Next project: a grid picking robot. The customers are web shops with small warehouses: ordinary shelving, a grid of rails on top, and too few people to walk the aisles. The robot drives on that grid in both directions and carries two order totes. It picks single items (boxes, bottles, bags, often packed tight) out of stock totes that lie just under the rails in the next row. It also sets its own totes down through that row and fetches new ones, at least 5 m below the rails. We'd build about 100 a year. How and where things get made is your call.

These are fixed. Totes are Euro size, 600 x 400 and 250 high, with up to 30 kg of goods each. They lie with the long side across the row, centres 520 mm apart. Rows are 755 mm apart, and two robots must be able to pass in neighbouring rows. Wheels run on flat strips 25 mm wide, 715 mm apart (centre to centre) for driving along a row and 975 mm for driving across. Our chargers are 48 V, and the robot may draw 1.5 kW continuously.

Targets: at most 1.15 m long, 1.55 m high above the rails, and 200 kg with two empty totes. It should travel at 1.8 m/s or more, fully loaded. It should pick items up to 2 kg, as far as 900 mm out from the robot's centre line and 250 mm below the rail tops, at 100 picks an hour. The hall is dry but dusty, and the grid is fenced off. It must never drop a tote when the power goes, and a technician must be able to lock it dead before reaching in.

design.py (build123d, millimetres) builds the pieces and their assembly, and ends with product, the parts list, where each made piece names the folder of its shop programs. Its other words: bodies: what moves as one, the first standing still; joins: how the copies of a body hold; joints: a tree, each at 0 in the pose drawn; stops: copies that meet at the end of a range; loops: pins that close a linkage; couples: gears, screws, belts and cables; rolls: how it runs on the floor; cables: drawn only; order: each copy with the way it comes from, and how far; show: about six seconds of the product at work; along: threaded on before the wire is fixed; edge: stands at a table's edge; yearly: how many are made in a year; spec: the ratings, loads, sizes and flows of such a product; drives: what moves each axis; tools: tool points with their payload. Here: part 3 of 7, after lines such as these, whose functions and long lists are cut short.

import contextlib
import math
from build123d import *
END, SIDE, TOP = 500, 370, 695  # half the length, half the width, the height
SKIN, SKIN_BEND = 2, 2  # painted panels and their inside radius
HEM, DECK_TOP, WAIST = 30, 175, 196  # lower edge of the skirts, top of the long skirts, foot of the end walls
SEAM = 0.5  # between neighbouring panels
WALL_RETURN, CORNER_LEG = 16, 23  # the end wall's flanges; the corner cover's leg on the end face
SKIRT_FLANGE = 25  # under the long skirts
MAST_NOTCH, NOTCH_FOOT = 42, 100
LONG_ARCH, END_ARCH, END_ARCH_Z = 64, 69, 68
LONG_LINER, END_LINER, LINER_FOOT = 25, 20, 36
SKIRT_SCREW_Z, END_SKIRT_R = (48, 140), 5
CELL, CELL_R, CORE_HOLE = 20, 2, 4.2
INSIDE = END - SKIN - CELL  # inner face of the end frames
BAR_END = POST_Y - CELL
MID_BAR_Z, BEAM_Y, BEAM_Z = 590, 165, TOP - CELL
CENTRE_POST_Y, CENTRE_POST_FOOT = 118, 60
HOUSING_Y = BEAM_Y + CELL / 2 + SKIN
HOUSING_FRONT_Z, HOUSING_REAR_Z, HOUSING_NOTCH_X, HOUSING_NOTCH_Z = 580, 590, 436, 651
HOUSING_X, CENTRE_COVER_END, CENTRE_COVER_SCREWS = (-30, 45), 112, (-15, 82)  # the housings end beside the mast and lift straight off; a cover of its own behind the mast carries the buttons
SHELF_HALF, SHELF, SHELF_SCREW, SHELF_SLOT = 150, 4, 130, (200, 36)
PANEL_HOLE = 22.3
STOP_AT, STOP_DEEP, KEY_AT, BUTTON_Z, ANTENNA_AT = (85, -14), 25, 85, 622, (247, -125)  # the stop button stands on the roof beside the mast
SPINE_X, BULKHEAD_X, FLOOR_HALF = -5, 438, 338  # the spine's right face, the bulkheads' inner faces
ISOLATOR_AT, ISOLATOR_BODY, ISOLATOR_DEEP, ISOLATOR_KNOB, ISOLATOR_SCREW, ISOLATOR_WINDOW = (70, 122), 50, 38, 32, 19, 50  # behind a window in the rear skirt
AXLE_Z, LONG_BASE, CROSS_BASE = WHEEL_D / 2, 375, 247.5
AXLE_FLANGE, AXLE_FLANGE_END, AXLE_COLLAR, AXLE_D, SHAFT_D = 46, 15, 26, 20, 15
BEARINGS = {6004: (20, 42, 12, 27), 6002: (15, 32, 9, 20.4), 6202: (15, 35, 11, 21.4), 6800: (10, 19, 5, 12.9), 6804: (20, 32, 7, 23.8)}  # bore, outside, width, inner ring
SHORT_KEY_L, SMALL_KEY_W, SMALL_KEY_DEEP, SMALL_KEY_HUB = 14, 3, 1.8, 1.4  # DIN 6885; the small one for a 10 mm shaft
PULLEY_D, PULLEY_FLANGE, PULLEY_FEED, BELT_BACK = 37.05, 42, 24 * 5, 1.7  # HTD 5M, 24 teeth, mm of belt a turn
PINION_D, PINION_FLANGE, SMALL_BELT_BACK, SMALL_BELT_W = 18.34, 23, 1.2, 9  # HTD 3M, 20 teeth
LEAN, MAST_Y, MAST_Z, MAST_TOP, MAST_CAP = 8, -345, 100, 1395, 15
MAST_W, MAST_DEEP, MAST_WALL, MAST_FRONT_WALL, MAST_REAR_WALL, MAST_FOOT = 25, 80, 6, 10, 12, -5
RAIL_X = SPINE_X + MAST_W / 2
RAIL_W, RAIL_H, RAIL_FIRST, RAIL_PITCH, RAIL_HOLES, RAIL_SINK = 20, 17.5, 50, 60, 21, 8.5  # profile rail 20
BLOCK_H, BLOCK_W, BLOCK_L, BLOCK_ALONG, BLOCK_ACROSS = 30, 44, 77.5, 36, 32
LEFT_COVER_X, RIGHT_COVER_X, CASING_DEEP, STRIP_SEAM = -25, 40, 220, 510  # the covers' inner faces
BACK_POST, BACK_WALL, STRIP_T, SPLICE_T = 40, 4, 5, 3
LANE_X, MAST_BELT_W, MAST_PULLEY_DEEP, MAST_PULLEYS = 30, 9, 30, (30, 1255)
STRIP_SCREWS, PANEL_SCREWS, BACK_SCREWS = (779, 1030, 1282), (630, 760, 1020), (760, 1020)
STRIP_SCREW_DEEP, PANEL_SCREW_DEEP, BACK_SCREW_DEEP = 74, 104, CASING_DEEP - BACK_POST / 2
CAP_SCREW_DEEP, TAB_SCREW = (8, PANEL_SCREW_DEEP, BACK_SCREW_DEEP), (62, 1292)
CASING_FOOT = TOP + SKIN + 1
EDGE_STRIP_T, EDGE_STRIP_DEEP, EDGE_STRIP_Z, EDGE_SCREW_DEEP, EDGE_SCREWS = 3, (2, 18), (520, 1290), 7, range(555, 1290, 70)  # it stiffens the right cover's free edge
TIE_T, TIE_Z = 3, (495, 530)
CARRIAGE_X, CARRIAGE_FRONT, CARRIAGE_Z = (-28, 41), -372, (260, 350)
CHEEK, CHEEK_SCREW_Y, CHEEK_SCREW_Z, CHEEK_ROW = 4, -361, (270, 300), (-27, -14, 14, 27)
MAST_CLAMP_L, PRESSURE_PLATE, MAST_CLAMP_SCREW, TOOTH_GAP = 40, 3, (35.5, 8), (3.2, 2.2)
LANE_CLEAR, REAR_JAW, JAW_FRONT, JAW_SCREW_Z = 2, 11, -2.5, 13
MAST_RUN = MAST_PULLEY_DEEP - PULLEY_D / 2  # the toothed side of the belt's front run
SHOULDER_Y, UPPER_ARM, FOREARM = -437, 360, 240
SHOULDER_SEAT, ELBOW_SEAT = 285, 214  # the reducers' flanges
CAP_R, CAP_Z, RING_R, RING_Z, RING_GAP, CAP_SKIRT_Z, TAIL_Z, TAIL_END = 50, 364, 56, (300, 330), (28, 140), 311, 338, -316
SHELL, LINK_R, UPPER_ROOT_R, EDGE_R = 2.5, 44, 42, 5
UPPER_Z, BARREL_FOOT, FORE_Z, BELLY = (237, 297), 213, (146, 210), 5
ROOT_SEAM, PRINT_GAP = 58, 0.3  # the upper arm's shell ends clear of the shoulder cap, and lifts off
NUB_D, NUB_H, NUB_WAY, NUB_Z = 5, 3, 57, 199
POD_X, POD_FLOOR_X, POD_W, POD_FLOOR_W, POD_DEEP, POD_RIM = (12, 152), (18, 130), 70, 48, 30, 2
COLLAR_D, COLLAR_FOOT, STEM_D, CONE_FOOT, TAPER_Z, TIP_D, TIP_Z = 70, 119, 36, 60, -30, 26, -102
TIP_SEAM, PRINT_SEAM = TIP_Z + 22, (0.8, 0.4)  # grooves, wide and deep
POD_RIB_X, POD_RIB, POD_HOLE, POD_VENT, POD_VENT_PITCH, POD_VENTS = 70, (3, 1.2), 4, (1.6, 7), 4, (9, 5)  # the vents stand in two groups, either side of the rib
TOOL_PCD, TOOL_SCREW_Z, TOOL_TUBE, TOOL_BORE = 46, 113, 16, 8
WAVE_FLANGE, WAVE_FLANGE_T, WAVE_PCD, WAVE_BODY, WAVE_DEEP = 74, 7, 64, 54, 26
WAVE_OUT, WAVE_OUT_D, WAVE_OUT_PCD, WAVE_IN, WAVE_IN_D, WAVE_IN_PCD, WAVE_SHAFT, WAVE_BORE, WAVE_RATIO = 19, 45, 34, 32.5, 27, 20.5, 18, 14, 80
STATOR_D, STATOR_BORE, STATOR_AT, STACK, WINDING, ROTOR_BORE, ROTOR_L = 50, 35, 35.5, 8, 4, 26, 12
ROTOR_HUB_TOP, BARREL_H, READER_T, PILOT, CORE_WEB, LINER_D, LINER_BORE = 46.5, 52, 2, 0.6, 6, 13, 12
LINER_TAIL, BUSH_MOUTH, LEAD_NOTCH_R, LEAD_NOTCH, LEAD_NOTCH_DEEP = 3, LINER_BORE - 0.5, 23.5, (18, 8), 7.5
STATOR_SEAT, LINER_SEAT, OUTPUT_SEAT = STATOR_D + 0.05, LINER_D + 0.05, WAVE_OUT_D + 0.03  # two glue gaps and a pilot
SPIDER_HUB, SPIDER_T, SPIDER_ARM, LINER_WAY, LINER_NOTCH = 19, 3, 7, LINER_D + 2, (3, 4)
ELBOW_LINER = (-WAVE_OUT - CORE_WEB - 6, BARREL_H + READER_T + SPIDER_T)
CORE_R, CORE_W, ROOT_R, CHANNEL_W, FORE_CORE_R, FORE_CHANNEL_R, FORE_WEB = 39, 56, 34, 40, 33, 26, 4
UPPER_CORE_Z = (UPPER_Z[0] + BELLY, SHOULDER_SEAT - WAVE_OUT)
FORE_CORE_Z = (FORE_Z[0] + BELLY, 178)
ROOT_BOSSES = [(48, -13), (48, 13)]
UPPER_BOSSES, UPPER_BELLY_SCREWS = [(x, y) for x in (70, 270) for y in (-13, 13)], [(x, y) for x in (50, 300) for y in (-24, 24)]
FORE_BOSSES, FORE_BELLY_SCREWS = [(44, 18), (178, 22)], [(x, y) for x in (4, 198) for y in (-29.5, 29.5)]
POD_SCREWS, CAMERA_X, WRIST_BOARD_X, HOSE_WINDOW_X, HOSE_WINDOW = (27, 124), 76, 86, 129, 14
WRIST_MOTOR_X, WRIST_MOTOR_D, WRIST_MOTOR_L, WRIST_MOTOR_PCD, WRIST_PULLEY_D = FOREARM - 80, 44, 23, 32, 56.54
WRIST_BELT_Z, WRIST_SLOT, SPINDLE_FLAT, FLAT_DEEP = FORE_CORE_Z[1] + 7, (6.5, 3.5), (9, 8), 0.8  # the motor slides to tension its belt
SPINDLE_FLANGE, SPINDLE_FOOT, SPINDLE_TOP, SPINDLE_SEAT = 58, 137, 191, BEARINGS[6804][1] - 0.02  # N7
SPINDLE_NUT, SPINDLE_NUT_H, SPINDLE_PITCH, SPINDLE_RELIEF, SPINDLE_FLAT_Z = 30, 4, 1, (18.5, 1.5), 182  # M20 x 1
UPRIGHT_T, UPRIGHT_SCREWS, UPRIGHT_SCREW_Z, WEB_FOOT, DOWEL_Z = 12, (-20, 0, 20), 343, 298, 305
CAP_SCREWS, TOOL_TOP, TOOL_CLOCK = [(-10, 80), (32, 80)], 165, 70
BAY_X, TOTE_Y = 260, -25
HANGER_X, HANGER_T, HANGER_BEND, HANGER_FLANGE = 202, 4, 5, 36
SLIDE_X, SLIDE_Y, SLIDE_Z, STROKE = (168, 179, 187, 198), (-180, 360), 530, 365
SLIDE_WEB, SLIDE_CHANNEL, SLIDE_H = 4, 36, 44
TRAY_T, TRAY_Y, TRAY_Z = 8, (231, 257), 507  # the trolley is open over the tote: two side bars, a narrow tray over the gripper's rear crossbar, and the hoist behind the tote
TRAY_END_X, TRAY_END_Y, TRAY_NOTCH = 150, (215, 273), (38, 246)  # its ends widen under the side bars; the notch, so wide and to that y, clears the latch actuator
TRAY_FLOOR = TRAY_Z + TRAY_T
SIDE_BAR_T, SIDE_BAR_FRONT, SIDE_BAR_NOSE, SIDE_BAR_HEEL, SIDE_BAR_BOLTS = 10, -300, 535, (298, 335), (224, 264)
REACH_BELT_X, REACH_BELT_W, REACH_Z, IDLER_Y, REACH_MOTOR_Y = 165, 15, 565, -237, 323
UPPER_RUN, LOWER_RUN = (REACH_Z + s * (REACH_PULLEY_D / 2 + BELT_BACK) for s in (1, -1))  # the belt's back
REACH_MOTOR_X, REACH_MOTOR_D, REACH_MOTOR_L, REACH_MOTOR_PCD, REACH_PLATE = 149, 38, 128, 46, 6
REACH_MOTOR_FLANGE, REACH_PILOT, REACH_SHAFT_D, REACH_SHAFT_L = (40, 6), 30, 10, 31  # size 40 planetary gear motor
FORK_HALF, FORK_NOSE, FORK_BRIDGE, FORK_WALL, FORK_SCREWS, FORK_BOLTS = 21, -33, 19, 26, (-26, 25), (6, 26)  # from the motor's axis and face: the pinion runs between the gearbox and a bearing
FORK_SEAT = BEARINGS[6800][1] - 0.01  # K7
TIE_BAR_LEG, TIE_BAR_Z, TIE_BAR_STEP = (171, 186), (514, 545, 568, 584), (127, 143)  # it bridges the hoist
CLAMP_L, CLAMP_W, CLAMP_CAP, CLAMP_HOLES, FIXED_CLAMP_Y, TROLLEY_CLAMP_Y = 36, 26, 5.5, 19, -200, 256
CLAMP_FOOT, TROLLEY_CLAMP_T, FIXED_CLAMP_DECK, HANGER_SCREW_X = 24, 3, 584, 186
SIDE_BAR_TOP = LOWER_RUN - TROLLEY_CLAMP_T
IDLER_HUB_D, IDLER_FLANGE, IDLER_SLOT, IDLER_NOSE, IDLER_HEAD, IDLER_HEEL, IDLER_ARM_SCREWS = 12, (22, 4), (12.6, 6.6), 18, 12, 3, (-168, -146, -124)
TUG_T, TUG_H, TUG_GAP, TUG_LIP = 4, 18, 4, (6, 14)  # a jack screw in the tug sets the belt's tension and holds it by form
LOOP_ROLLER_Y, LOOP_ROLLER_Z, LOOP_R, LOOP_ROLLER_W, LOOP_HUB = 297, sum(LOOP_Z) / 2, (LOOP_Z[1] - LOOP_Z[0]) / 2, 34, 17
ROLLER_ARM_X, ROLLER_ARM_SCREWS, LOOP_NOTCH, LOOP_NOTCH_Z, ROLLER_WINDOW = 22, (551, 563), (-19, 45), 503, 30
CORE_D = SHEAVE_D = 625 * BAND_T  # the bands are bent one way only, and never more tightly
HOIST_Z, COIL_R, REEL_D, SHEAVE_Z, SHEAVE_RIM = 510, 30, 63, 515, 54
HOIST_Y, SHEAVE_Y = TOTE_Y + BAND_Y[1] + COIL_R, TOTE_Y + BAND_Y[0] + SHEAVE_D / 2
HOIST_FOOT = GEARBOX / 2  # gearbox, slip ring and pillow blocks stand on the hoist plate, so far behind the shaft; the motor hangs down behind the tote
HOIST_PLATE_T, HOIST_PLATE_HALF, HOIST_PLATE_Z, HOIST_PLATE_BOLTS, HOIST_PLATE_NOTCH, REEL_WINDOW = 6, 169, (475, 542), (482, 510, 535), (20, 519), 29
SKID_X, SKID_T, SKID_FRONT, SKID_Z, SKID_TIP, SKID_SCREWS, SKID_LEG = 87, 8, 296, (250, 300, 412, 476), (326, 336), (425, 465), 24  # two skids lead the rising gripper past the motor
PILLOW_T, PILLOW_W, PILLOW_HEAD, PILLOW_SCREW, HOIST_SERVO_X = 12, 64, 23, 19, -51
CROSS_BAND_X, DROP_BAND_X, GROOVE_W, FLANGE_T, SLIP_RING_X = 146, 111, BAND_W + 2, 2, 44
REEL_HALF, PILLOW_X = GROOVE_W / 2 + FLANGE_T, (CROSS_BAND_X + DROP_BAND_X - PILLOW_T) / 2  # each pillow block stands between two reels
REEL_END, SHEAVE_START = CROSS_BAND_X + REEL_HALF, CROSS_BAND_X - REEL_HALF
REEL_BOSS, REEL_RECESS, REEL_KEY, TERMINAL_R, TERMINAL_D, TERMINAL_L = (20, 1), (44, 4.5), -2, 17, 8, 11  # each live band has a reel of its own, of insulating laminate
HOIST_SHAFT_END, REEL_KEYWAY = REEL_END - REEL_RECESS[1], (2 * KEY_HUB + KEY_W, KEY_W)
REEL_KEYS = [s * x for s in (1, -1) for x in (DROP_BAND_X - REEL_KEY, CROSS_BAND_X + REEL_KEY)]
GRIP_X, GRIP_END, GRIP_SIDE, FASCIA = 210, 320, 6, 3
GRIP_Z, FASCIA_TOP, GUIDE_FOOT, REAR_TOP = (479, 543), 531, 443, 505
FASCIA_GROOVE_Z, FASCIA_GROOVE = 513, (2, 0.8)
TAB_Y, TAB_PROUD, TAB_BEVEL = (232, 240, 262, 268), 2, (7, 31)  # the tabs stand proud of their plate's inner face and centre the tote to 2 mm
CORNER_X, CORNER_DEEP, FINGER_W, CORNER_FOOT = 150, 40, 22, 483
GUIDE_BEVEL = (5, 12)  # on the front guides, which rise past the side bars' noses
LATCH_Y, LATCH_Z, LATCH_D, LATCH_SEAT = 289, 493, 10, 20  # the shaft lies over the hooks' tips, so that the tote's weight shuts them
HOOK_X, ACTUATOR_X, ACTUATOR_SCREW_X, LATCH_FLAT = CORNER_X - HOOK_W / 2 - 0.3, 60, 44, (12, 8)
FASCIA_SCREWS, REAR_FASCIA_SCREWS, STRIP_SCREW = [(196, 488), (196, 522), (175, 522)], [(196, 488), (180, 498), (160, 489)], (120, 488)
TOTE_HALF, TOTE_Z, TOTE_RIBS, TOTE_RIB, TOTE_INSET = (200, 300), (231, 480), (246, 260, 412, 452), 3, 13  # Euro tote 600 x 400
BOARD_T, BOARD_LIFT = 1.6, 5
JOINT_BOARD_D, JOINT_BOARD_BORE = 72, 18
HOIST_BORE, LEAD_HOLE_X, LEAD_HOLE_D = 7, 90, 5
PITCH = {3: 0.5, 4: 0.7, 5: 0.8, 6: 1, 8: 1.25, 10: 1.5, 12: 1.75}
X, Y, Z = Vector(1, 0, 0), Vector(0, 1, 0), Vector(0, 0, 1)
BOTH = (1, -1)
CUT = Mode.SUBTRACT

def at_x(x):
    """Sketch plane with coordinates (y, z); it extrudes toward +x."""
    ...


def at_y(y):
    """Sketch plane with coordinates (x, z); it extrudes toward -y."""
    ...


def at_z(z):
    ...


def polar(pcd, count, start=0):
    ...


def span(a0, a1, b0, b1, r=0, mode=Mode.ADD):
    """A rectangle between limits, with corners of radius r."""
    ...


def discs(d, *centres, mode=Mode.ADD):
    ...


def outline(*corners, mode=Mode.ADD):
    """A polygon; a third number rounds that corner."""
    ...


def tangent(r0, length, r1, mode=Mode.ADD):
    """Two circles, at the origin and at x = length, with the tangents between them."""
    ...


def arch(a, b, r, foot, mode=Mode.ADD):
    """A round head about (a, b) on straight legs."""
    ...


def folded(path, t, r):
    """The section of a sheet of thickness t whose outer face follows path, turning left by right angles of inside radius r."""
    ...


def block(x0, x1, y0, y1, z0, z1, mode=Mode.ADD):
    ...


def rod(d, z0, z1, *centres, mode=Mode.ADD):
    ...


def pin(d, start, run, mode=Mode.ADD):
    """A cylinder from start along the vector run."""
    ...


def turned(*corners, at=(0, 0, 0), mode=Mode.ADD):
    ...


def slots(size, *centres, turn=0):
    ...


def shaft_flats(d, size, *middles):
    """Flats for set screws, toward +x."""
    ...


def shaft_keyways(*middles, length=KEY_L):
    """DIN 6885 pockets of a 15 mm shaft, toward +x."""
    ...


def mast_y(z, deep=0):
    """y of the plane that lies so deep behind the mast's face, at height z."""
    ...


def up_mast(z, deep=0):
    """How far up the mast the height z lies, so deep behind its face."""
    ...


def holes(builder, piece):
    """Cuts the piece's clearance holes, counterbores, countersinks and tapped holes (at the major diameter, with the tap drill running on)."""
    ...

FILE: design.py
def make_end_skirt():
    half = SIDE - CORNER_LEG - SEAM
    with BuildPart() as skirt:
        with BuildSketch(at_x(END - SKIN)):
            outline((-half, HEM, 1), (half, HEM, 1), (half, WAIST - SEAM, END_SKIRT_R), (-half, WAIST - SEAM, END_SKIRT_R))
            for s in BOTH:
                arch(s * CROSS_BASE, END_ARCH_Z, END_ARCH, 0, CUT)
        extrude(amount=SKIN)
        holes(skirt, "End skirt")
    return skirt.part


def long_skirt(piece, notched):
    half, between = END - WALL_RETURN - SEAM, LONG_BASE - LONG_ARCH
    with BuildPart() as skirt:
        with BuildSketch(at_y(SKIN - SIDE)):
            span(-half, half, HEM, DECK_TOP, 1)
            span(-LONG_BASE, LONG_BASE, 0, LINER_FOOT, mode=CUT)
            for s in BOTH:
                arch(s * LONG_BASE, AXLE_Z, LONG_ARCH, 0, CUT)
            if notched:
                span(-MAST_NOTCH, MAST_NOTCH, NOTCH_FOOT, TOP, 2, CUT)
            else:
                discs(ISOLATOR_WINDOW, (-ISOLATOR_AT[0], ISOLATOR_AT[1]), mode=CUT)
        extrude(amount=SKIN)
        with BuildSketch(at_x(-between)):
            folded([(-SIDE, LINER_FOOT), (-SIDE, HEM), (SKIRT_FLANGE - SIDE, HEM)], SKIN, SKIN_BEND)
        extrude(amount=2 * between)
        holes(skirt, piece)
    return skirt.part


def make_front_skirt():
    return long_skirt("Front skirt", True)


def make_rear_skirt():
    return long_skirt("Rear skirt", False)


def make_long_arch_liner():
    foot = LINER_FOOT - AXLE_Z
    with BuildPart() as liner:
        with BuildSketch(at_z(-LONG_LINER / 2)):
            arch(0, 0, LONG_ARCH + 18, foot)
            span(LONG_ARCH, INSIDE - LONG_BASE - 0.5, foot, 6, 3)
            arch(0, 0, LONG_ARCH, -AXLE_Z, CUT)
        extrude(amount=LONG_LINER)
        holes(liner, "Long arch liner")
    return liner.part


def make_end_arch_liner():
    side = BAR_END - CROSS_BASE - 0.3
    with BuildPart() as liner:
        with BuildSketch():
            span(-side, side, HEM - END_ARCH_Z, END_ARCH + 20, 6)
            arch(0, 0, END_ARCH, -END_ARCH_Z, CUT)
        extrude(amount=END_LINER)
        holes(liner, "End arch liner")
    return liner.part


ROOF, CENTRE_COVER_FRONT = TOP + SKIN, math.ceil(mast_y(TOP + SKIN, CASING_DEEP)) + 2


def housing(piece, hand, inner):
    with BuildPart() as cover:
        with BuildSketch(at_x(inner)):
            folded([(HOUSING_Y, HOUSING_REAR_Z), (HOUSING_Y, ROOF), (-HOUSING_Y, ROOF), (-HOUSING_Y, HOUSING_FRONT_Z)], SKIN, SKIN_BEND)
        extrude(amount=hand * (INSIDE - SEAM) - inner)
        block(hand * HOUSING_NOTCH_X, hand * END, -SIDE, SIDE, 0, HOUSING_NOTCH_Z, CUT)
        block(hand * BAY_X - ROLLER_WINDOW, hand * BAY_X + ROLLER_WINDOW, 0, SIDE, 0, HOUSING_NOTCH_Z, CUT)  # the cable roller passes here
        if hand > 0:
            block(0, CENTRE_COVER_END + SEAM, CENTRE_COVER_FRONT - SEAM, SIDE, 0, ROOF, CUT)
            rod(PANEL_HOLE, TOP, ROOF, ANTENNA_AT, mode=CUT)
        holes(cover, piece)
    return cover.part


def make_left_housing():
    return housing("Left housing", -1, HOUSING_X[0])


def make_right_housing():
    return housing("Right housing", 1, HOUSING_X[1])


def make_centre_cover():
    with BuildPart() as cover:
        with BuildSketch(at_x(HOUSING_X[0] + SEAM)):
            folded([(HOUSING_Y, HOUSING_REAR_Z), (HOUSING_Y, ROOF), (CENTRE_COVER_FRONT, ROOF)], SKIN, SKIN_BEND)
        extrude(amount=CENTRE_COVER_END - HOUSING_X[0] - SEAM)
        rod(PANEL_HOLE, TOP, ROOF, STOP_AT, mode=CUT)
        pin(PANEL_HOLE, (KEY_AT, HOUSING_Y, BUTTON_Z), -Y * SKIN, CUT)
        holes(cover, "Centre cover")
    return cover.part


def make_shelf():
    with BuildPart() as shelf:
        with BuildSketch(at_z(TOP - 2 * CELL - SHELF)):
            span(-SHELF_HALF, SHELF_HALF, 0.5 - BEAM_Y - CELL / 2, BEAM_Y + CELL / 2 - 0.5, 4)
            with Locations((0, 0)):
                SlotOverall(*SHELF_SLOT, mode=CUT)  # cables drop to the trolley here
        extrude(amount=SHELF)
        holes(shelf, "Shelf")
    return shelf.part


# ================================================================ mast
MAST_FRAME = Pos(0, MAST_Y, MAST_Z) * Rot(-LEAN, 0, 0)
MAST_HEAD = MAST_TOP - MAST_CAP


def level(z, *deeps):
    """Corners (deep, up the mast) that lie at one height."""
    return [(deep, up_mast(z, deep)) for deep in deeps]


def make_mast_beam():
    with BuildPart() as beam:
        with BuildSketch(at_x(SPINE_X)):
            outline((0, MAST_FOOT), (MAST_DEEP, MAST_FOOT), *level(MAST_HEAD, MAST_DEEP, 0))
        extrude(amount=MAST_W)
        fillet(beam.edges().filter_by(Axis.Z), 0.5)
        with BuildSketch(at_z(MAST_FOOT)):
            span(SPINE_X + MAST_WALL, SPINE_X + MAST_W - MAST_WALL, MAST_FRONT_WALL, MAST_DEEP - MAST_REAR_WALL, 2)
        extrude(amount=MAST_TOP, mode=CUT)
        holes(beam, "Mast beam")
    return beam.part


def make_back_post():
    near = CASING_DEEP - BACK_POST
    with BuildPart() as post:
        with BuildSketch(at_x(LEFT_COVER_X)):
            outline(*level(CASING_FOOT, near, CASING_DEEP), *level(MAST_HEAD, CASING_DEEP, near))
        extrude(amount=RIGHT_COVER_X - LEFT_COVER_X)
        block(LEFT_COVER_X + BACK_WALL, RIGHT_COVER_X - BACK_WALL, near + BACK_WALL, CASING_DEEP - BACK_WALL, 0, MAST_TOP, CUT)
        holes(post, "Back post")
    return post.part


def mast_sheet(piece, x, t, *corners):
    with BuildPart() as sheet:
        with BuildSketch(at_x(x)):
            outline(*corners)
        extrude(amount=t)
        holes(sheet, piece)
    return sheet.part


def make_lower_mast_strip():
    return mast_sheet("Lower mast strip", LEFT_COVER_X - SKIN, SKIN, *level(DECK_TOP + 1, 0, MAST_DEEP), (MAST_DEEP, STRIP_SEAM - 2 - SEAM), (0, STRIP_SEAM - 2 - SEAM))


def make_upper_mast_strip():
    return mast_sheet("Upper mast strip", LEFT_COVER_X - SKIN, SKIN, (0, STRIP_SEAM - 2), (MAST_DEEP, STRIP_SEAM - 2), (MAST_DEEP, up_mast(MAST_TOP)), (0, up_mast(MAST_TOP)))


def make_mast_panel():
    return mast_sheet("Mast panel", LEFT_COVER_X - SKIN, SKIN, *level(CASING_FOOT, MAST_DEEP + SEAM, CASING_DEEP), *level(MAST_TOP, CASING_DEEP, MAST_DEEP + SEAM))


def make_right_mast_cover():
    return mast_sheet("Right mast cover", RIGHT_COVER_X, SKIN, *level(DECK_TOP + 1, 0, MAST_DEEP), *level(CASING_FOOT, MAST_DEEP, CASING_DEEP), *level(MAST_TOP, CASING_DEEP, 0))


def make_edge_strip():
    (a, b), (low, high) = EDGE_STRIP_DEEP, EDGE_STRIP_Z
    return mast_sheet("Edge strip", RIGHT_COVER_X + SKIN, EDGE_STRIP_T, (a, low, 2), (b, low, 2), (b, high, 2), (a, high, 2))


def make_seam_strip():
    a, b, low, (tab, z) = STRIP_SCREW_DEEP - 8, PANEL_SCREW_DEEP + 8, PANEL_SCREWS[0] - 8, TAB_SCREW
    return mast_sheet("Seam strip", LEFT_COVER_X, STRIP_T, (a, low, 3), (b, low, 3), (b, z + 7, 3), (tab - 7, z + 7, 3), (tab - 7, z - 7, 3), (a, z - 18))


def make_splice_plate():
    low, high = STRIP_SEAM - 15, STRIP_SEAM + 30
    return mast_sheet("Splice plate", LEFT_COVER_X, SPLICE_T, (0.5, low, 3), (MAST_DEEP + 2, low, 3), (MAST_DEEP + 2, high, 3), (0.5, high, 3))


def make_mast_cap():
    with BuildPart() as cap:
        with BuildSketch(at_z(MAST_HEAD)):
            span(LEFT_COVER_X, RIGHT_COVER_X, mast_y(MAST_TOP, -RAIL_H), mast_y(MAST_HEAD, CASING_DEEP), 3)
        extrude(amount=MAST_CAP)
        holes(cap, "Mast cap")
    return cap.part


def make_mast_tie():
    low, high, back = TIE_Z[0] - 10, TIE_Z[1] + 10, CELL - CENTRE_POST_Y
    return mast_sheet("Mast tie", SPINE_X - TIE_T, TIE_T, (mast_y(low, 62), low, 4), (back, low, 4), (back, high, 4), (mast_y(high, 62), high, 4))


def make_carriage():
    low, high = CARRIAGE_Z
    with BuildPart() as wedge:
        with BuildSketch(at_x(CARRIAGE_X[0])):
            outline((CARRIAGE_FRONT, low), (mast_y(low, -BLOCK_H), low), (mast_y(high, -BLOCK_H), high), (CARRIAGE_FRONT, high))
        extrude(amount=CARRIAGE_X[1] - CARRIAGE_X[0])
        holes(wedge, "Carriage")
    return wedge.part


def make_carriage_cheek():
    low, high, front = CARRIAGE_Z[0], TAIL_Z - SEAM, CARRIAGE_FRONT + 4
    return mast_sheet("Carriage cheek", CARRIAGE_X[0] - CHEEK, CHEEK, (front, low, 2), (mast_y(low, -4), low, 2), (mast_y(high, -4), high, 2), (front, high, 2))


CLAMP_ROOT, CLAMP_MOUTH, CLAMP_JAW = LANE_X - MAST_BELT_W / 2 - 0.2, RIGHT_COVER_X - LANE_CLEAR - PRESSURE_PLATE, MAST_RUN - BELT_BACK - PRESSURE_PLATE


def make_mast_belt_clamp():
    """The belt lies with seven teeth in the rear jaw. The pressure plate's rib fills the slot in front of it, and its screws tie the two jaws: it holds by form, without preload."""
    near, leg, back = SPINE_X + MAST_W + LANE_CLEAR, RAIL_X + BLOCK_W / 2 + 0.5, MAST_RUN + REAR_JAW
    with BuildPart() as clamp:
        with BuildSketch(at_z(-MAST_CLAMP_L / 2)):
            outline((leg, -BLOCK_H), (CARRIAGE_X[1], -BLOCK_H), (CARRIAGE_X[1], JAW_FRONT), (CLAMP_MOUTH, JAW_FRONT), (CLAMP_MOUTH, CLAMP_JAW), (CLAMP_ROOT, CLAMP_JAW), (CLAMP_ROOT, MAST_RUN),
                    (CLAMP_MOUTH, MAST_RUN), (CLAMP_MOUTH, back), (near, back), (near, JAW_FRONT), (leg, JAW_FRONT))
        extrude(amount=MAST_CLAMP_L)
        with BuildSketch(at_x(CLAMP_ROOT)):
            with Locations((MAST_RUN, 0)):
                with GridLocations(0, 5, 1, 7):
                    SlotOverall(2 * TOOTH_GAP[1], TOOTH_GAP[0])  # for the teeth of an HTD 5M belt
        extrude(amount=CLAMP_MOUTH - CLAMP_ROOT, mode=CUT)
        holes(clamp, "Mast belt clamp")
    return clamp.part


def make_pressure_plate():
    half = MAST_CLAMP_L / 2
    with BuildPart() as plate:
        block(CLAMP_MOUTH, CLAMP_MOUTH + PRESSURE_PLATE, JAW_FRONT + 0.3, MAST_RUN + REAR_JAW, -half, half)
        block(CLAMP_ROOT + 0.3, CLAMP_MOUTH, CLAMP_JAW + 0.05, MAST_RUN - BELT_BACK, -half, half)
        holes(plate, "Pressure plate")
    return plate.part


# ================================================================ arm
def joint_bore(x, seat, way):
    """Seats of the reducer and the stator, bored from below in one set-up, and the notch that takes the motor's leads out under the encoder ring"""
    step, top = STATOR_AT + STACK, BARREL_H
    turned((0, 0), (WAVE_BODY + 1, 0), (WAVE_BODY, 0.5), (WAVE_BODY, WAVE_DEEP + 1), (STATOR_SEAT, WAVE_DEEP + 1), (STATOR_SEAT, step), (STATOR_D - 1.6, step), (STATOR_D - 1.6, top), (0, top),
           at=(x, 0, seat), mode=CUT)
    with BuildSketch(at_z(seat + top)) as notch:
        with Locations(Vector(x, 0) + X.rotate(Axis.Z, way) * LEAD_NOTCH_R):
            SlotOverall(*LEAD_NOTCH, rotation=way)
    extrude(notch.sketch, LEAD_NOTCH_DEEP, dir=-Z, mode=CUT)

def output_pad(face, bore):
    """The rim that centres a link on the reducer's output, and the bore for the cable liner"""
    turned((OUTPUT_SEAT, face), (WAVE_OUT_D + 7, face), (WAVE_OUT_D + 7, face + PILOT), (OUTPUT_SEAT, face + PILOT))
    rod(WAVE_SHAFT + 4, face - 1.5, face, mode=CUT)
    rod(bore, face - CORE_WEB, face, mode=CUT)


def blend_inner_corners(sketch, r, test):
    fillet([v for v in sketch.vertices() if test(v)], r)


def make_shoulder_bracket():
    back, foot = CARRIAGE_FRONT - SHOULDER_Y, WEB_FOOT - SHOULDER_SEAT
    with BuildPart() as bracket:
        with BuildSketch(at_z(foot)) as plan:
            discs(WAVE_FLANGE)
            span(-CORE_W / 2, CORE_W / 2, 0, back)
            blend_inner_corners(plan, 12, lambda v: 1 < v.Y < back - 1)
        extrude(amount=BARREL_H - foot)
        rod(WAVE_FLANGE - 1, 0, foot)
        block(-CORE_W / 2, CORE_W / 2, back - UPRIGHT_T, back, BARREL_H, CARRIAGE_Z[1] - SHOULDER_SEAT)
        joint_bore(0, 0, -90)
        holes(bracket, "Shoulder bracket")
    return bracket.part


def make_upper_arm_core():
    low, top = UPPER_CORE_Z
    off_axis = lambda v: abs(v.Y) > 1
    with BuildPart() as core:
        with BuildSketch(at_z(low)) as plan:
            discs(2 * ROOT_R)
            discs(2 * CORE_R, (UPPER_ARM, 0))
            span(0, UPPER_ARM, -CORE_W / 2, CORE_W / 2)
            blend_inner_corners(plan, 12, off_axis)
        extrude(amount=top - low)
        rod(2 * CORE_R - 2, ELBOW_SEAT, low, (UPPER_ARM, 0))
        with BuildSketch(at_z(low)):
            discs(WAVE_OUT_D + 3)
            span(0, UPPER_ARM - CORE_R - 5, -CHANNEL_W / 2, CHANNEL_W / 2, 9)
        extrude(amount=top - CORE_WEB - low, mode=CUT)
        with BuildSketch(at_z(low)):
            for x0, x1 in ((90, 160), (175, 250), (282, 312)):  # the last takes cable and hose up to the elbow
                span(x0, x1, -12, 12, 9)
        extrude(amount=top - low, mode=CUT)
        output_pad(top, LINER_SEAT)
        joint_bore(UPPER_ARM, ELBOW_SEAT, 0)
        holes(core, "Upper arm core")
    return core.part


def make_forearm_core():
    (low, top), face = FORE_CORE_Z, ELBOW_SEAT - WAVE_OUT
    outside, wide = SPINDLE_SEAT, BEARINGS[6804][2]
    with BuildPart() as core:
        with BuildSketch(at_z(low)):
            tangent(FORE_CORE_R, FOREARM, FORE_CORE_R)
        extrude(amount=top - low)
        rod(2 * FORE_CORE_R - 4, top, face)
        with BuildSketch(at_z(low)):
            tangent(FORE_CHANNEL_R, WRIST_MOTOR_X + 16, FORE_CHANNEL_R)
        extrude(amount=top - FORE_WEB - low, mode=CUT)
        rod(WAVE_OUT_D + 3, low, face - CORE_WEB, mode=CUT)
        rod(PINION_FLANGE + 1, low, top, (WRIST_MOTOR_X, 0), mode=CUT)
        with BuildSketch(at_z(low)):
            with Locations(*((WRIST_MOTOR_X + x, y) for x, y in polar(WRIST_MOTOR_PCD, 4, 45))):
                SlotOverall(*WRIST_SLOT)
        extrude(amount=top - low, mode=CUT)
        rod(JOINT_BOARD_BORE, low, top, (WRIST_BOARD_X, 0), mode=CUT)
        rod(HOSE_WINDOW, low, top, (HOSE_WINDOW_X, 0), mode=CUT)
        turned((0, low), (outside + 1, low), (outside, low + 0.5), (outside, low + wide), (outside - 3, low + wide), (outside - 3, top - wide), (outside, top - wide),
               (outside, top - 0.5), (outside + 1, top), (0, top), at=(FOREARM, 0, 0), mode=CUT)
        output_pad(face, LINER_WAY)
        holes(core, "Forearm core")
    return core.part


def make_rotor_hub():
    seat, bore = STATOR_AT + (STACK - ROTOR_L) / 2, WAVE_BORE
    with BuildPart() as hub:
        turned((WAVE_IN_D + 0.02, WAVE_IN - 2.5, 0.3), (31, WAVE_IN - 2.5, 0.3), (31, seat), (ROTOR_BORE - 0.03, seat), (ROTOR_BORE - 0.03, ROTOR_HUB_TOP, 0.3), (bore, ROTOR_HUB_TOP, 0.3),
               (bore, WAVE_IN), (WAVE_IN_D + 0.02, WAVE_IN))
        holes(hub, "Rotor hub")
    return hub.part


def make_cable_liner():
    with BuildPart() as tube:
        foot = -WAVE_OUT - CORE_WEB - LINER_TAIL
        turned((LINER_BORE, foot), (LINER_D, foot), (LINER_D, BARREL_H), (LINER_BORE, BARREL_H))
        holes(tube, "Cable liner")
    return tube.part


def make_elbow_liner():
    (foot, top), (wide, deep) = ELBOW_LINER, LINER_NOTCH
    with BuildPart() as tube:
        turned((LINER_BORE, foot), (LINER_D, foot), (LINER_D, top), (LINER_BORE, top))
        with BuildSketch(at_x(0)):
            with Locations((0, foot)):
                SlotOverall(2 * deep, wide, rotation=90)  # it holds the rotary joint's rotor
        extrude(amount=LINER_D, mode=CUT)
    return tube.part


def make_liner_spider():
    """It holds the elbow's liner, and its four posts carry the joint board"""
    with BuildPart() as spider:
        with BuildSketch():
            discs(SPIDER_HUB)
            for turn in (45, -45):
                SlotCenterToCenter(WAVE_PCD, SPIDER_ARM, rotation=turn)
            discs(LINER_D + 0.2, mode=CUT)
        extrude(amount=SPIDER_T)
        rod(SPIDER_ARM, 0, BOARD_LIFT, *polar(WAVE_PCD, 4, 45))
        holes(spider, "Liner spider")
    return spider.part


def link_body(r0, length, r1, low, high, edge, lip=0):
    """A link's outside, or its hollow, whose floor slopes by lip so that it prints without support."""
    with BuildPart() as link:
        with BuildSketch(at_z(low)):
            tangent(r0, length, r1)
        extrude(amount=high - low)
        fillet(link.edges().group_by(Axis.Z)[-1], edge)
        (chamfer if lip else fillet)(link.edges().group_by(Axis.Z)[0], lip or edge)
    return link.part


def belly_opening(play):
    discs(2 * (ROOT_R + 2 - play))
    span(0, UPPER_ARM, play - CORE_W / 2 - 2, CORE_W / 2 + 2 - play)


def upper_arm_cover(piece, bosses, seam, keep):
    (low, high), lip = UPPER_Z, 12
    with BuildPart() as shell:
        add(link_body(UPPER_ROOT_R, UPPER_ARM, LINK_R, low, high, EDGE_R))
        turned((0, BARREL_FOOT), (2 * LINK_R, BARREL_FOOT, 1), (2 * LINK_R, low + 2 * EDGE_R), (0, low + 2 * EDGE_R), at=(UPPER_ARM, 0, 0))
        add(link_body(UPPER_ROOT_R - SHELL, UPPER_ARM, LINK_R - SHELL, low + SHELL, high - SHELL, EDGE_R - SHELL, lip), mode=CUT)
        rod(2 * (LINK_R - SHELL), BARREL_FOOT, low + SHELL + lip, (UPPER_ARM, 0), mode=CUT)
        with BuildSketch(at_z(BARREL_FOOT)):
            belly_opening(0)
        extrude(amount=low + SHELL + lip - BARREL_FOOT, mode=CUT)
        rod(WAVE_FLANGE + 2, high - 2 * EDGE_R, high, mode=CUT)
        rod(8, UPPER_CORE_Z[1], high - 1, *bosses)
        split(bisect_by=at_x(seam), keep=keep)
        holes(shell, piece)
    return shell.part


def make_upper_arm_shell():
    return upper_arm_cover("Upper arm shell", UPPER_BOSSES, ROOT_SEAM + PRINT_GAP, Keep.TOP)


def make_upper_arm_root():
    return upper_arm_cover("Upper arm root", ROOT_BOSSES, ROOT_SEAM, Keep.BOTTOM)


def make_upper_arm_belly():
    low = UPPER_Z[0]
    with BuildPart() as belly:
        with BuildSketch(at_z(BARREL_FOOT)):
            belly_opening(0.3)
            discs(2 * LINK_R, (UPPER_ARM, 0), mode=Mode.INTERSECT)
        extrude(amount=low - BARREL_FOOT)
        with BuildSketch(at_z(low)):
            belly_opening(0.3)
        extrude(amount=BELLY)
        rod(2 * (LINK_R - SHELL), BARREL_FOOT, low + BELLY, (UPPER_ARM, 0), mode=CUT)
        block(UPPER_ARM - 30.3, UPPER_ARM, -LINK_R, LINK_R, BARREL_FOOT, low + BELLY, CUT)
        rod(20, low, low + BELLY, mode=CUT)  # the hose enters on the shoulder's axis
        holes(belly, "Upper arm belly")
    return belly.part


BELLY_R = LINK_R - EDGE_R - 1


def forearm_half(piece, hand):
    """The two halves come off sideways, from under the upper arm."""
    low, high = FORE_Z
    with BuildPart() as shell:
        add(link_body(LINK_R, FOREARM, LINK_R, low, high, EDGE_R))
        add(link_body(LINK_R - SHELL, FOREARM, LINK_R - SHELL, low + SHELL, high - SHELL, EDGE_R - SHELL, 4), mode=CUT)
        with BuildSketch(at_z(low)):
            tangent(BELLY_R, FOREARM, BELLY_R)
        extrude(amount=BELLY, mode=CUT)
        rod(WAVE_FLANGE + 2, high - 2 * EDGE_R, high, mode=CUT)
        block(-LINK_R, FOREARM + LINK_R, hand * PRINT_GAP / 2, -hand * LINK_R, low, high, CUT)
        rod(8, FORE_CORE_Z[1], high - 1, *((x, hand * y) for x, y in FORE_BOSSES))
        if hand > 0:
            way = X.rotate(Axis.Z, NUB_WAY)
            add(Solid.make_cone(NUB_D / 2 + 1, NUB_D / 2 - 1, NUB_H + 1, Plane(Vector(FOREARM, 0, NUB_Z) + way * (LINK_R - 1), z_dir=way)))
        holes(shell, piece)
    return shell.part


def make_forearm_shell():
    return forearm_half("Forearm shell", 1)


def make_forearm_cover():
    return forearm_half("Forearm cover", -1)


def make_forearm_belly():
    low = FORE_Z[0]
    with BuildPart() as belly:
        with BuildSketch(at_z(low)):
            tangent(BELLY_R - 0.3, FOREARM, BELLY_R - 0.3)
            discs(SPINDLE_FLANGE + 2, (FOREARM, 0), mode=CUT)
            discs(12, (CAMERA_X, 0), mode=CUT)  # the camera's lead
        extrude(amount=BELLY)
        holes(belly, "Forearm belly")
    return belly.part


def make_camera_pod():
    top, foot = FORE_Z[0], FORE_Z[0] - POD_DEEP
    with BuildPart() as pod:
        for wall, mode in ((0, Mode.ADD), (SHELL, CUT)):
            with BuildSketch(at_z(foot + wall)):
                span(POD_FLOOR_X[0] + wall, POD_FLOOR_X[1] - wall, wall - POD_FLOOR_W / 2, POD_FLOOR_W / 2 - wall, 8 - wall)
            with BuildSketch(at_z(top - POD_RIM)) as rim:
                span(POD_X[0] + wall, POD_X[1] - wall, wall - POD_W / 2, POD_W / 2 - wall, 8 - wall)
            loft(mode=mode)
            extrude(rim.sketch, POD_RIM, dir=Z, mode=mode)
        rod(8, foot + 1, top, *((x, 0) for x in POD_SCREWS))
        with BuildSketch(at_z(foot)):
            span(CAMERA_X - 38, CAMERA_X + 38, -10, 10, 8)
        extrude(amount=SHELL, mode=CUT)
        wide, proud = POD_RIB
        with BuildSketch(at_x(POD_RIB_X - wide / 2)):
            for s in BOTH:
                outline((s * (POD_FLOOR_W / 2 - 1), foot), (s * (POD_FLOOR_W / 2 + proud), foot), (s * (POD_W / 2 + proud), top - POD_RIM), (s * (POD_W / 2 - 1), top - POD_RIM))
        extrude(amount=wide, dir=X)
        with BuildSketch(at_y(POD_W)):
            with Locations(*((POD_RIB_X - s * (k + 1.5) * POD_VENT_PITCH, top - 10) for s, count in zip(BOTH, POD_VENTS) for k in range(count))):
                Rectangle(*POD_VENT)
            discs(POD_HOLE, (POD_RIB_X, top - POD_RIM - POD_HOLE))
        extrude(amount=2 * POD_W, mode=CUT)
        holes(pod, "Camera pod")
    return pod.part


def cap_plan(wall, back):
    """The round head of the shoulder cap and its tail, which reaches back over the carriage."""
    left, right, knee = CARRIAGE_X[0] - CHEEK + wall, CARRIAGE_X[1] + 3 - wall, CARRIAGE_FRONT - SHOULDER_Y + 4
    r = CAP_R - wall
    touch = [Vector(x, knee).normalized().rotate(Axis.Z, s * math.degrees(math.acos(r / math.hypot(x, knee)))) * r for x, s in ((left, 1), (right, -1))]
    tail = Wire.make_polygon([touch[1], (right, knee), (right, back), (left, back), (left, knee), touch[0]], close=False)
    add(Face(Wire([*tail.edges(), Edge.make_three_point_arc(touch[0], (0, -r), touch[1])])))


def make_shoulder_cap():
    (low, step), back, front = RING_Z, TAIL_END - SHOULDER_Y, CARRIAGE_FRONT - SHOULDER_Y
    with BuildPart() as cap:
        with BuildSketch(at_z(step)):
            cap_plan(0, back)
        extrude(amount=CAP_Z - step)
        fillet(cap.edges().group_by(Axis.Z)[-1], 1.5)
        block(-RING_R, RING_R, front - SEAM, back, step, TAIL_Z, CUT)
        turned((0, low), (2 * RING_R, low, 1), (2 * RING_R, step, 1), (0, step))
        with BuildSketch(at_z(low)):
            outline((0, 0), *(polar(6 * RING_R, 1, angle)[0] for angle in RING_GAP))  # the bracket's web passes here
        extrude(amount=step - low, mode=CUT)
        with BuildSketch(at_z(CAP_SKIRT_Z)):  # flat skirts behind the ring
            cap_plan(0, back)
            span(-RING_R, RING_R, front - SEAM, back, mode=CUT)
        extrude(amount=step - CAP_SKIRT_Z)
        with BuildSketch(at_z(CAP_SKIRT_Z)):
            cap_plan(SHELL, back - SHELL)
        extrude(amount=CAP_Z - SHELL - CAP_SKIRT_Z, mode=CUT)
        rod(2 * (RING_R - SHELL), low, step - SHELL, mode=CUT)
        block(RAIL_X - RAIL_W / 2 - 2, RAIL_X + RAIL_W / 2 + 2, mast_y(CAP_Z - SHELL, -BLOCK_H - 1) - SHOULDER_Y, back, step, CAP_Z, CUT)  # rail and end stop pass here
        block(CARRIAGE_X[0] - CHEEK + SHELL, RAIL_X, back - 18, back, step, CAP_Z, CUT)  # and the cable chain here
        rod(8, CARRIAGE_Z[1], CAP_Z - 1, *CAP_SCREWS)
        holes(cap, "Shoulder cap")
    return cap.part


def make_wrist_spindle():
    low, neck = FORE_CORE_Z[0], SPINDLE_FOOT + 8
    with BuildPart() as spindle:
        turned((TOOL_TUBE + 0.05, SPINDLE_FOOT, 0.5), (SPINDLE_FLANGE, SPINDLE_FOOT, 0.5), (SPINDLE_FLANGE, neck, 0.5), (23.5, neck), (23.5, low), (AXLE_D, low), (AXLE_D, SPINDLE_TOP, 0.5),
               (12 - PITCH[12], SPINDLE_TOP), (12 - PITCH[12], TOOL_TOP), (TOOL_TUBE + 0.05, TOOL_TOP))
        (relief, wide), seat = SPINDLE_RELIEF, SPINDLE_TOP - SPINDLE_NUT_H
        turned((relief, seat - wide), (AXLE_D + 1, seat - wide), (AXLE_D + 1, seat), (relief, seat), mode=CUT)
        shaft_flats(AXLE_D, SPINDLE_FLAT, SPINDLE_FLAT_Z)
        holes(spindle, "Wrist spindle")
    return spindle.part


def make_tool_tube():
    with BuildPart() as tube:
        turned((TOOL_BORE, TIP_Z), (TOOL_TUBE, TIP_Z), (TOOL_TUBE, TOOL_TOP), (TOOL_BORE, TOOL_TOP))
        holes(tube, "Tool tube")
    return tube.part


def make_tool_sleeve():
    bore, top, r = TOOL_TUBE / 2 + 0.3, FORE_Z[0] - SEAM, COLLAR_D / 2
    with BuildPart() as sleeve:
        with BuildSketch(Plane.XZ):
            with BuildLine():
                Polyline((STEM_D / 2, CONE_FOOT), (STEM_D / 2, TAPER_Z), (TIP_D / 2, TIP_Z), (bore, TIP_Z), (bore, SPINDLE_FOOT), (SPINDLE_FLANGE / 2 + 0.3, SPINDLE_FOOT),
                         (SPINDLE_FLANGE / 2 + 0.3, top), (r, top), (r, COLLAR_FOOT + 3), (r - 3, COLLAR_FOOT))
                TangentArc((STEM_D / 2, CONE_FOOT), (r - 3, COLLAR_FOOT), tangent=(0, 1))
            make_face()
        revolve(axis=Axis.Z)
        wide, deep = PRINT_SEAM
        for d, z in ((STEM_D, CONE_FOOT - wide), (TIP_D + (STEM_D - TIP_D) * (TIP_SEAM - TIP_Z) / (TAPER_Z - TIP_Z), TIP_SEAM)):
            turned((d - 2 * deep, z), (d + 2 * deep, z - wide), (d + 2 * deep, z + wide), mode=CUT)
        for x, y in polar(TOOL_PCD + 14, 3, TOOL_CLOCK):  # scallops that let the driver at the screws
            turned((0, CONE_FOOT), (23, CONE_FOOT), (35, TOOL_SCREW_Z), (0, TOOL_SCREW_Z), at=(x, y, 0), mode=CUT)
        holes(sleeve, "Tool sleeve")
    return sleeve.part


# ================================================================ telescope and hoist
def make_hanger():
    top, half = TOP - 2 * CELL, BEAM_Y + CELL / 2 - 0.5
    with BuildPart() as hanger:
        with BuildSketch(at_y(half)):
            folded([(HANGER_X, SLIDE_Z - SLIDE_H / 2), (HANGER_X, top), (HANGER_X - HANGER_FLANGE, top)], HANGER_T, HANGER_BEND)
        extrude(amount=2 * half)
        with BuildSketch(at_x(HANGER_X - HANGER_T)):
            for s in BOTH:
                span(s * 15, s * 135, 562, 622, 15)
        extrude(amount=HANGER_T, mode=CUT)
        holes(hanger, "Hanger")
    return hanger.part


def make_trolley_tray():
    wide, edge = TRAY_NOTCH
    with BuildPart() as tray:
        with BuildSketch(at_z(TRAY_Z)):
            span(-SLIDE_X[0], SLIDE_X[0], *TRAY_Y)
            for s in BOTH:
                span(s * TRAY_END_X, s * SLIDE_X[0], *TRAY_END_Y, 2)
            span(ACTUATOR_X - wide / 2, ACTUATOR_X + wide / 2, edge, TRAY_END_Y[1], 4, CUT)
        extrude(amount=TRAY_T)
        holes(tray, "Trolley tray")
    return tray.part


def make_side_bar():
    front, step, rear, foot = SIDE_BAR_FRONT, TRAY_END_Y[0] - 0.5, SLIDE_Y[1], HOIST_PLATE_Z[0]
    with BuildPart() as bar:
        with BuildSketch(at_x(-SIDE_BAR_T / 2)):
            outline((front, TRAY_Z, 2), (step, TRAY_Z), (step, TRAY_FLOOR), (SIDE_BAR_HEEL[0], TRAY_FLOOR, 8), (SIDE_BAR_HEEL[1], foot, 8), (rear, foot), (rear, SIDE_BAR_TOP),
                    (SLIDE_Y[0], SIDE_BAR_TOP), (SHEAVE_Y, SIDE_BAR_NOSE), (front, SIDE_BAR_NOSE, 6))
        extrude(amount=SIDE_BAR_T)
        holes(bar, "Side bar")
    return bar.part


def make_hoist_plate():
    (low, high), (notch, floor) = HOIST_PLATE_Z, HOIST_PLATE_NOTCH
    with BuildPart() as plate:
        with BuildSketch(at_y(SLIDE_Y[1] + HOIST_PLATE_T)):
            span(-HOIST_PLATE_HALF, HOIST_PLATE_HALF, low, high, 2)
            span(-notch, notch, floor, TOP, 4, CUT)  # it passes under the cable roller
            for s in BOTH:
                span(s * (SKID_X - SKID_LEG / 2), s * (SKID_X + SKID_LEG / 2), SKID_Z[2], HOIST_Z, 4)
                for x in (DROP_BAND_X, CROSS_BAND_X):  # the reels dip in
                    span(s * (x - REEL_HALF - 1), s * (x + REEL_HALF + 1), HOIST_Z - REEL_WINDOW / 2, HOIST_Z + REEL_WINDOW / 2, 3, CUT)
        extrude(amount=HOIST_PLATE_T)
        holes(plate, "Hoist plate")
    return plate.part


def make_dock_skid():
    (tip, knee, heel, top), back = SKID_Z, SLIDE_Y[1]
    with BuildPart() as skid:
        with BuildSketch(at_x(-SKID_T / 2)):
            outline((SKID_FRONT, top, 4), (SKID_FRONT, knee, 40), (SKID_TIP[0], tip, 3), (SKID_TIP[1], tip, 3), (back, heel), (back, top))
        extrude(amount=SKID_T)
        holes(skid, "Dock skid")
    return skid.part


def make_roller_arm():
    y, z, back, (_, low, high, _) = LOOP_ROLLER_Y, LOOP_ROLLER_Z, SLIDE_Y[1], TIE_BAR_Z
    with BuildPart() as bar:
        with BuildSketch(at_x(-REACH_PLATE / 2)):
            outline((back, low + 1), (back, high), (y + 6, z + 13, 10), (y - 13, z + 13, 10), (y - 13, z - 10, 10), (back - 20, low + 1))
        extrude(amount=REACH_PLATE)
        holes(bar, "Roller arm")
    return bar.part


def make_tie_bar():
    (inner, outer), (foot, under, waist, top), (near, far) = TIE_BAR_LEG, TIE_BAR_Z, TIE_BAR_STEP
    half = [(inner, under, 2), (inner, foot, 2), (outer, foot, 2), (outer, top, 4), (far, top, 6), (near, waist, 6)]
    with BuildPart() as bar:
        with BuildSketch(at_y(SLIDE_Y[1] + REACH_PLATE)):
            outline(*half, *((-c[0], *c[1:]) for c in half[::-1]))
        extrude(amount=REACH_PLATE)
        holes(bar, "Tie bar")
    return bar.part


FORK_BACK, FORK_END, FORK_FOOT = SLIDE_Y[1] - REACH_MOTOR_Y, SLIDE_X[2] - REACH_MOTOR_X, REACH_Z - SLIDE_Z - SLIDE_H / 2


def make_motor_plate():
    """A fork about the motor's axis: one wall carries the gearbox, the other a bearing for its shaft, and stands on the middle slide. +x points to the tie bar."""
    (_, outside, wide, _), seat = BEARINGS[6800], FORK_SEAT
    with BuildPart() as fork:
        with BuildSketch():
            outline((-FORK_HALF, -FORK_HALF, 3), (FORK_BACK, -FORK_HALF), (FORK_BACK, FORK_HALF), (-FORK_HALF, FORK_HALF, 3))
            discs(REACH_PILOT, mode=CUT)
        extrude(amount=REACH_PLATE)
        block(FORK_BRIDGE, FORK_BACK, -FORK_FOOT, FORK_FOOT, REACH_PLATE, FORK_WALL)
        block(FORK_NOSE, FORK_BACK, -FORK_FOOT, FORK_FOOT, FORK_WALL, FORK_END)
        turned((0, FORK_WALL), (seat, FORK_WALL), (seat, FORK_WALL + wide), (outside - 3, FORK_WALL + wide), (outside - 3, FORK_END), (0, FORK_END), mode=CUT)
        holes(fork, "Motor plate")
    return fork.part


def make_idler_arm():
    """Its heel bears on the end of the middle slide, so that its screws carry none of the belt's pull."""
    low, t, back, nose = SLIDE_Z + SLIDE_H / 2, SLIDE_X[2] - SLIDE_X[1], IDLER_ARM_SCREWS[-1] + 12, IDLER_Y - IDLER_NOSE
    head, heel = REACH_Z + IDLER_HEAD, low - IDLER_HEEL
    with BuildPart() as bar:
        with BuildSketch(at_x(-t / 2)):
            outline((nose, heel, 5), (SLIDE_Y[0], heel), (SLIDE_Y[0], low), (back, low), (back, REACH_Z), (IDLER_Y + 35, REACH_Z, 10), (IDLER_Y + 15, head, 10), (nose, head, 5))
            slots(IDLER_SLOT, (IDLER_Y, REACH_Z))  # the idler slides to tension its belt
        extrude(amount=t)
        holes(bar, "Idler arm")
    return bar.part


def make_idler_tug():
    """About the idler's screw, from the arm's outer face; its lip reaches round the arm's nose."""
    (thick, deep), nose = TUG_LIP, -IDLER_NOSE - TUG_GAP
    with BuildPart() as tug:
        with BuildSketch(at_y(TUG_H / 2)):
            outline((nose - thick, TUG_T), (nose - thick, TUG_T - deep), (nose, TUG_T - deep), (nose, 0), (TUG_H / 2, 0), (TUG_H / 2, TUG_T))
        extrude(amount=TUG_H)
        holes(tug, "Idler tug")
    return tug.part


def make_fixed_clamp():
    near, wall, deck = REACH_BELT_X - CLAMP_W / 2, INSIDE - BAY_X, FIXED_CLAMP_DECK
    with BuildPart() as clamp:
        with BuildSketch(at_y(CLAMP_L / 2)):
            outline((near, UPPER_RUN), (wall, UPPER_RUN), (wall, MID_BAR_Z + 9), (wall - 6, MID_BAR_Z + 9), (wall - 6, deck), (near, deck))
        extrude(amount=CLAMP_L)
        holes(clamp, "Fixed clamp")
    return clamp.part


def make_trolley_clamp():
    half = CLAMP_FOOT + 6
    with BuildPart() as clamp:
        with BuildSketch(at_z(SIDE_BAR_TOP)):
            span(REACH_BELT_X - CLAMP_W / 2, REACH_BELT_X + CLAMP_W / 2, -half, half, 2)
        extrude(amount=TROLLEY_CLAMP_T)
        holes(clamp, "Trolley clamp")
    return clamp.part


def make_pillow_block():
    _, outside, wide, _ = BEARINGS[6002]
    end = PILLOW_X + PILLOW_T
    half = [(PILLOW_W / 2, -HOIST_FOOT), (PILLOW_W / 2, 12 - HOIST_FOOT, 6), (PILLOW_HEAD - 5, PILLOW_HEAD, 14)]
    with BuildPart() as pillow:
        with BuildSketch(at_z(PILLOW_X)):
            outline(*half, *((-c[0], *c[1:]) for c in half[::-1]))
        extrude(amount=PILLOW_T)
        turned((0, PILLOW_X), (outside - 4, PILLOW_X), (outside - 4, end - wide), (outside, end - wide), (outside, end - 0.5), (outside + 1, end), (0, end), mode=CUT)
        holes(pillow, "Pillow block")
    return pillow.part


def make_hoist_shaft():
    end = HOIST_SHAFT_END
    with BuildPart() as shaft:
        turned((HOIST_BORE, -end), (SHAFT_D, -end), (SHAFT_D, end), (HOIST_BORE, end))  # the bands' leads run inside
        shaft_keyways(HOIST_SERVO_X)
        shaft_keyways(*REEL_KEYS, length=SHORT_KEY_L)
        holes(shaft, "Hoist shaft")
    return shaft.part


def make_sheave_shaft():
    end = SLIDE_X[0] - SIDE_BAR_T - 0.3  # short of the side bar, so that its screw clamps inner rings and spacers
    with BuildPart() as shaft:
        turned((0, SHEAVE_START - 2.5), (19, SHEAVE_START - 2.5, 0.5), (19, SHEAVE_START), (SHAFT_D, SHEAVE_START), (SHAFT_D, end, 0.5), (0, end))
        holes(shaft, "Sheave shaft")
    return shaft.part


def band_bed(z, core, rim):
    """The section of a drum for a steel band, from flange to flange."""
    return [(rim, z - REEL_HALF), (rim, z - GROOVE_W / 2), (core, z - GROOVE_W / 2), (core, z + GROOVE_W / 2), (rim, z + GROOVE_W / 2), (rim, z + REEL_HALF)]


def make_reel():
    """About its band's middle; the boss faces the pillow block, and the recess holds the terminal's screw and its lead."""
    (boss, proud), (recess, deep) = REEL_BOSS, REEL_RECESS
    with BuildPart() as reel:
        turned((SHAFT_D, -REEL_HALF - proud, 0.5), (boss, -REEL_HALF - proud), (boss, -REEL_HALF), *band_bed(0, CORE_D, REEL_D), (recess, REEL_HALF), (recess, REEL_HALF - deep),
               (SHAFT_D, REEL_HALF - deep, 0.5))
        with BuildSketch(at_z(-REEL_HALF - proud)):
            with Locations((SHAFT_D / 2, 0)):
                SlotOverall(*REEL_KEYWAY)  # laminate is milled, not broached: the keyway's round end lies beyond the key
        extrude(amount=2 * REEL_HALF + proud, mode=CUT)
        holes(reel, "Reel")
    return reel.part


def make_sheave():
    with BuildPart() as sheave:
        seat, wide = BEARINGS[6002][1] - 0.02, BEARINGS[6002][2]  # N7
        turned((seat, SHEAVE_START, 0.5), *band_bed(CROSS_BAND_X, SHEAVE_D, SHEAVE_RIM), (seat, REEL_END, 0.5), (seat, REEL_END - wide), (seat - 4, REEL_END - wide),
               (seat - 4, SHEAVE_START + wide), (seat, SHEAVE_START + wide))
        holes(sheave, "Sheave")
    return sheave.part


# ================================================================ tote gripper; y counts from the tote's middle
def gripper_side(piece, hand):
    low, high = GRIP_Z
    tab = [(TAB_Y[0], low), (TAB_Y[1], GUIDE_FOOT, 3), (TAB_Y[2], GUIDE_FOOT, 3), (TAB_Y[3], low)]
    thick, (thin, long) = GRIP_SIDE + TAB_PROUD, TAB_BEVEL
    inner = hand * (GRIP_X - thick)
    with BuildPart() as side:
        with BuildSketch(at_x(inner)):
            outline((-GRIP_END, low), *((-c[0], *c[1:]) for c in tab[::-1]), *tab, (GRIP_END, low), (GRIP_END, high, 12), (-GRIP_END, high, 12))
            span(-278, -185, low + 10, high - 11, 4, CUT)
            for s in BOTH:
                span(s * 12, s * 125, low + 14, high - 14, 10, CUT)
        extrude(amount=hand * thick)
        with BuildSketch(at_y(GRIP_END)):
            span(inner, inner + hand * TAB_PROUD, low, high)  # clears the telescope's hanger
            outline((inner, GUIDE_FOOT + long), (inner, GUIDE_FOOT), (inner + hand * thin, GUIDE_FOOT))  # leads the tote in sideways
        extrude(amount=2 * GRIP_END, dir=-Y, mode=CUT)
        holes(side, piece)
    return side.part


def make_left_gripper_side():
    return gripper_side("Left gripper side", -1)


def make_right_gripper_side():
    return gripper_side("Right gripper side", 1)


def fascia(piece, notched):
    half = GRIP_X - GRIP_SIDE
    with BuildPart() as strip:
        with BuildSketch(at_y(GRIP_END)):
            span(-half, half, GRIP_Z[0], FASCIA_TOP)
            if notched:
                for s in BOTH:
                    span(s * (STRIP_SCREW[0] + 5), s * SIDE, REAR_TOP, TOP, 3, CUT)  # passes under the telescopic rails
                span(*LOOP_NOTCH, LOOP_NOTCH_Z, TOP, 3, CUT)  # and under the trolley's cables
        extrude(amount=FASCIA)
        if not notched:
            wide, deep = FASCIA_GROOVE
            block(-half, half, GRIP_END - deep, GRIP_END, FASCIA_GROOVE_Z - wide / 2, FASCIA_GROOVE_Z + wide / 2, CUT)
        holes(strip, piece)
    return strip.part


def make_front_fascia():
    return fascia("Front fascia", False)


def make_rear_fascia():
    return fascia("Rear fascia", True)


def corner_guide(piece, hand, top):
    face, tote, (thin, long) = GRIP_END - FASCIA, TOTE_HALF[1] + 1, GUIDE_BEVEL
    inner = face - CORNER_DEEP
    head = [(face, top), *([(inner + thin, top), (inner, top - long)] if top > TRAY_Z else [(inner, top)]), (inner, CORNER_FOOT)]
    with BuildPart() as guide:
        with BuildSketch(at_x(hand * CORNER_X)):
            outline(*head, (face, CORNER_FOOT))
        extrude(amount=hand * (GRIP_X - GRIP_SIDE - CORNER_X))
        with BuildSketch(at_x(hand * CORNER_X)):
            outline(*head, (tote, CORNER_FOOT), (tote, GUIDE_FOOT + 22), (tote + 8, GUIDE_FOOT), (face, GUIDE_FOOT))
        extrude(amount=hand * FINGER_W)
        pin(7, Vector(hand * CORNER_X, tote - 2.4, CORNER_FOOT - 2.4), X * hand * FINGER_W, CUT)  # relief for the cutter, so that the rim's edge finds no fillet
        holes(guide, piece)
    return guide.part


def make_front_left_guide():
    return corner_guide("Front left guide", 1, FASCIA_TOP)


def make_front_right_guide():
    return corner_guide("Front right guide", -1, FASCIA_TOP)


def make_rear_left_guide():
    return corner_guide("Rear left guide", -1, REAR_TOP)


def make_rear_right_guide():
    return corner_guide("Rear right guide", 1, REAR_TOP)


def make_latch_strip():
    with BuildPart() as strip:
        with BuildSketch(at_y(GRIP_END - FASCIA)):
            span(-STRIP_SCREW[0] - 7, STRIP_SCREW[0] + 7, GRIP_Z[0], FASCIA_TOP - 2, 2)
            span(*LOOP_NOTCH, LOOP_NOTCH_Z, TOP, 3, CUT)
        extrude(amount=STRIP_T)
        holes(strip, "Latch strip")
    return strip.part


def make_latch_shaft():
    with BuildPart() as shaft:
        rod(LATCH_D, -CORNER_X - LATCH_SEAT + 2, CORNER_X + LATCH_SEAT - 2)
        shaft_flats(LATCH_D, LATCH_FLAT, -HOOK_X, -ACTUATOR_SCREW_X, HOOK_X)
        holes(shaft, "Latch shaft")
    return shaft.part
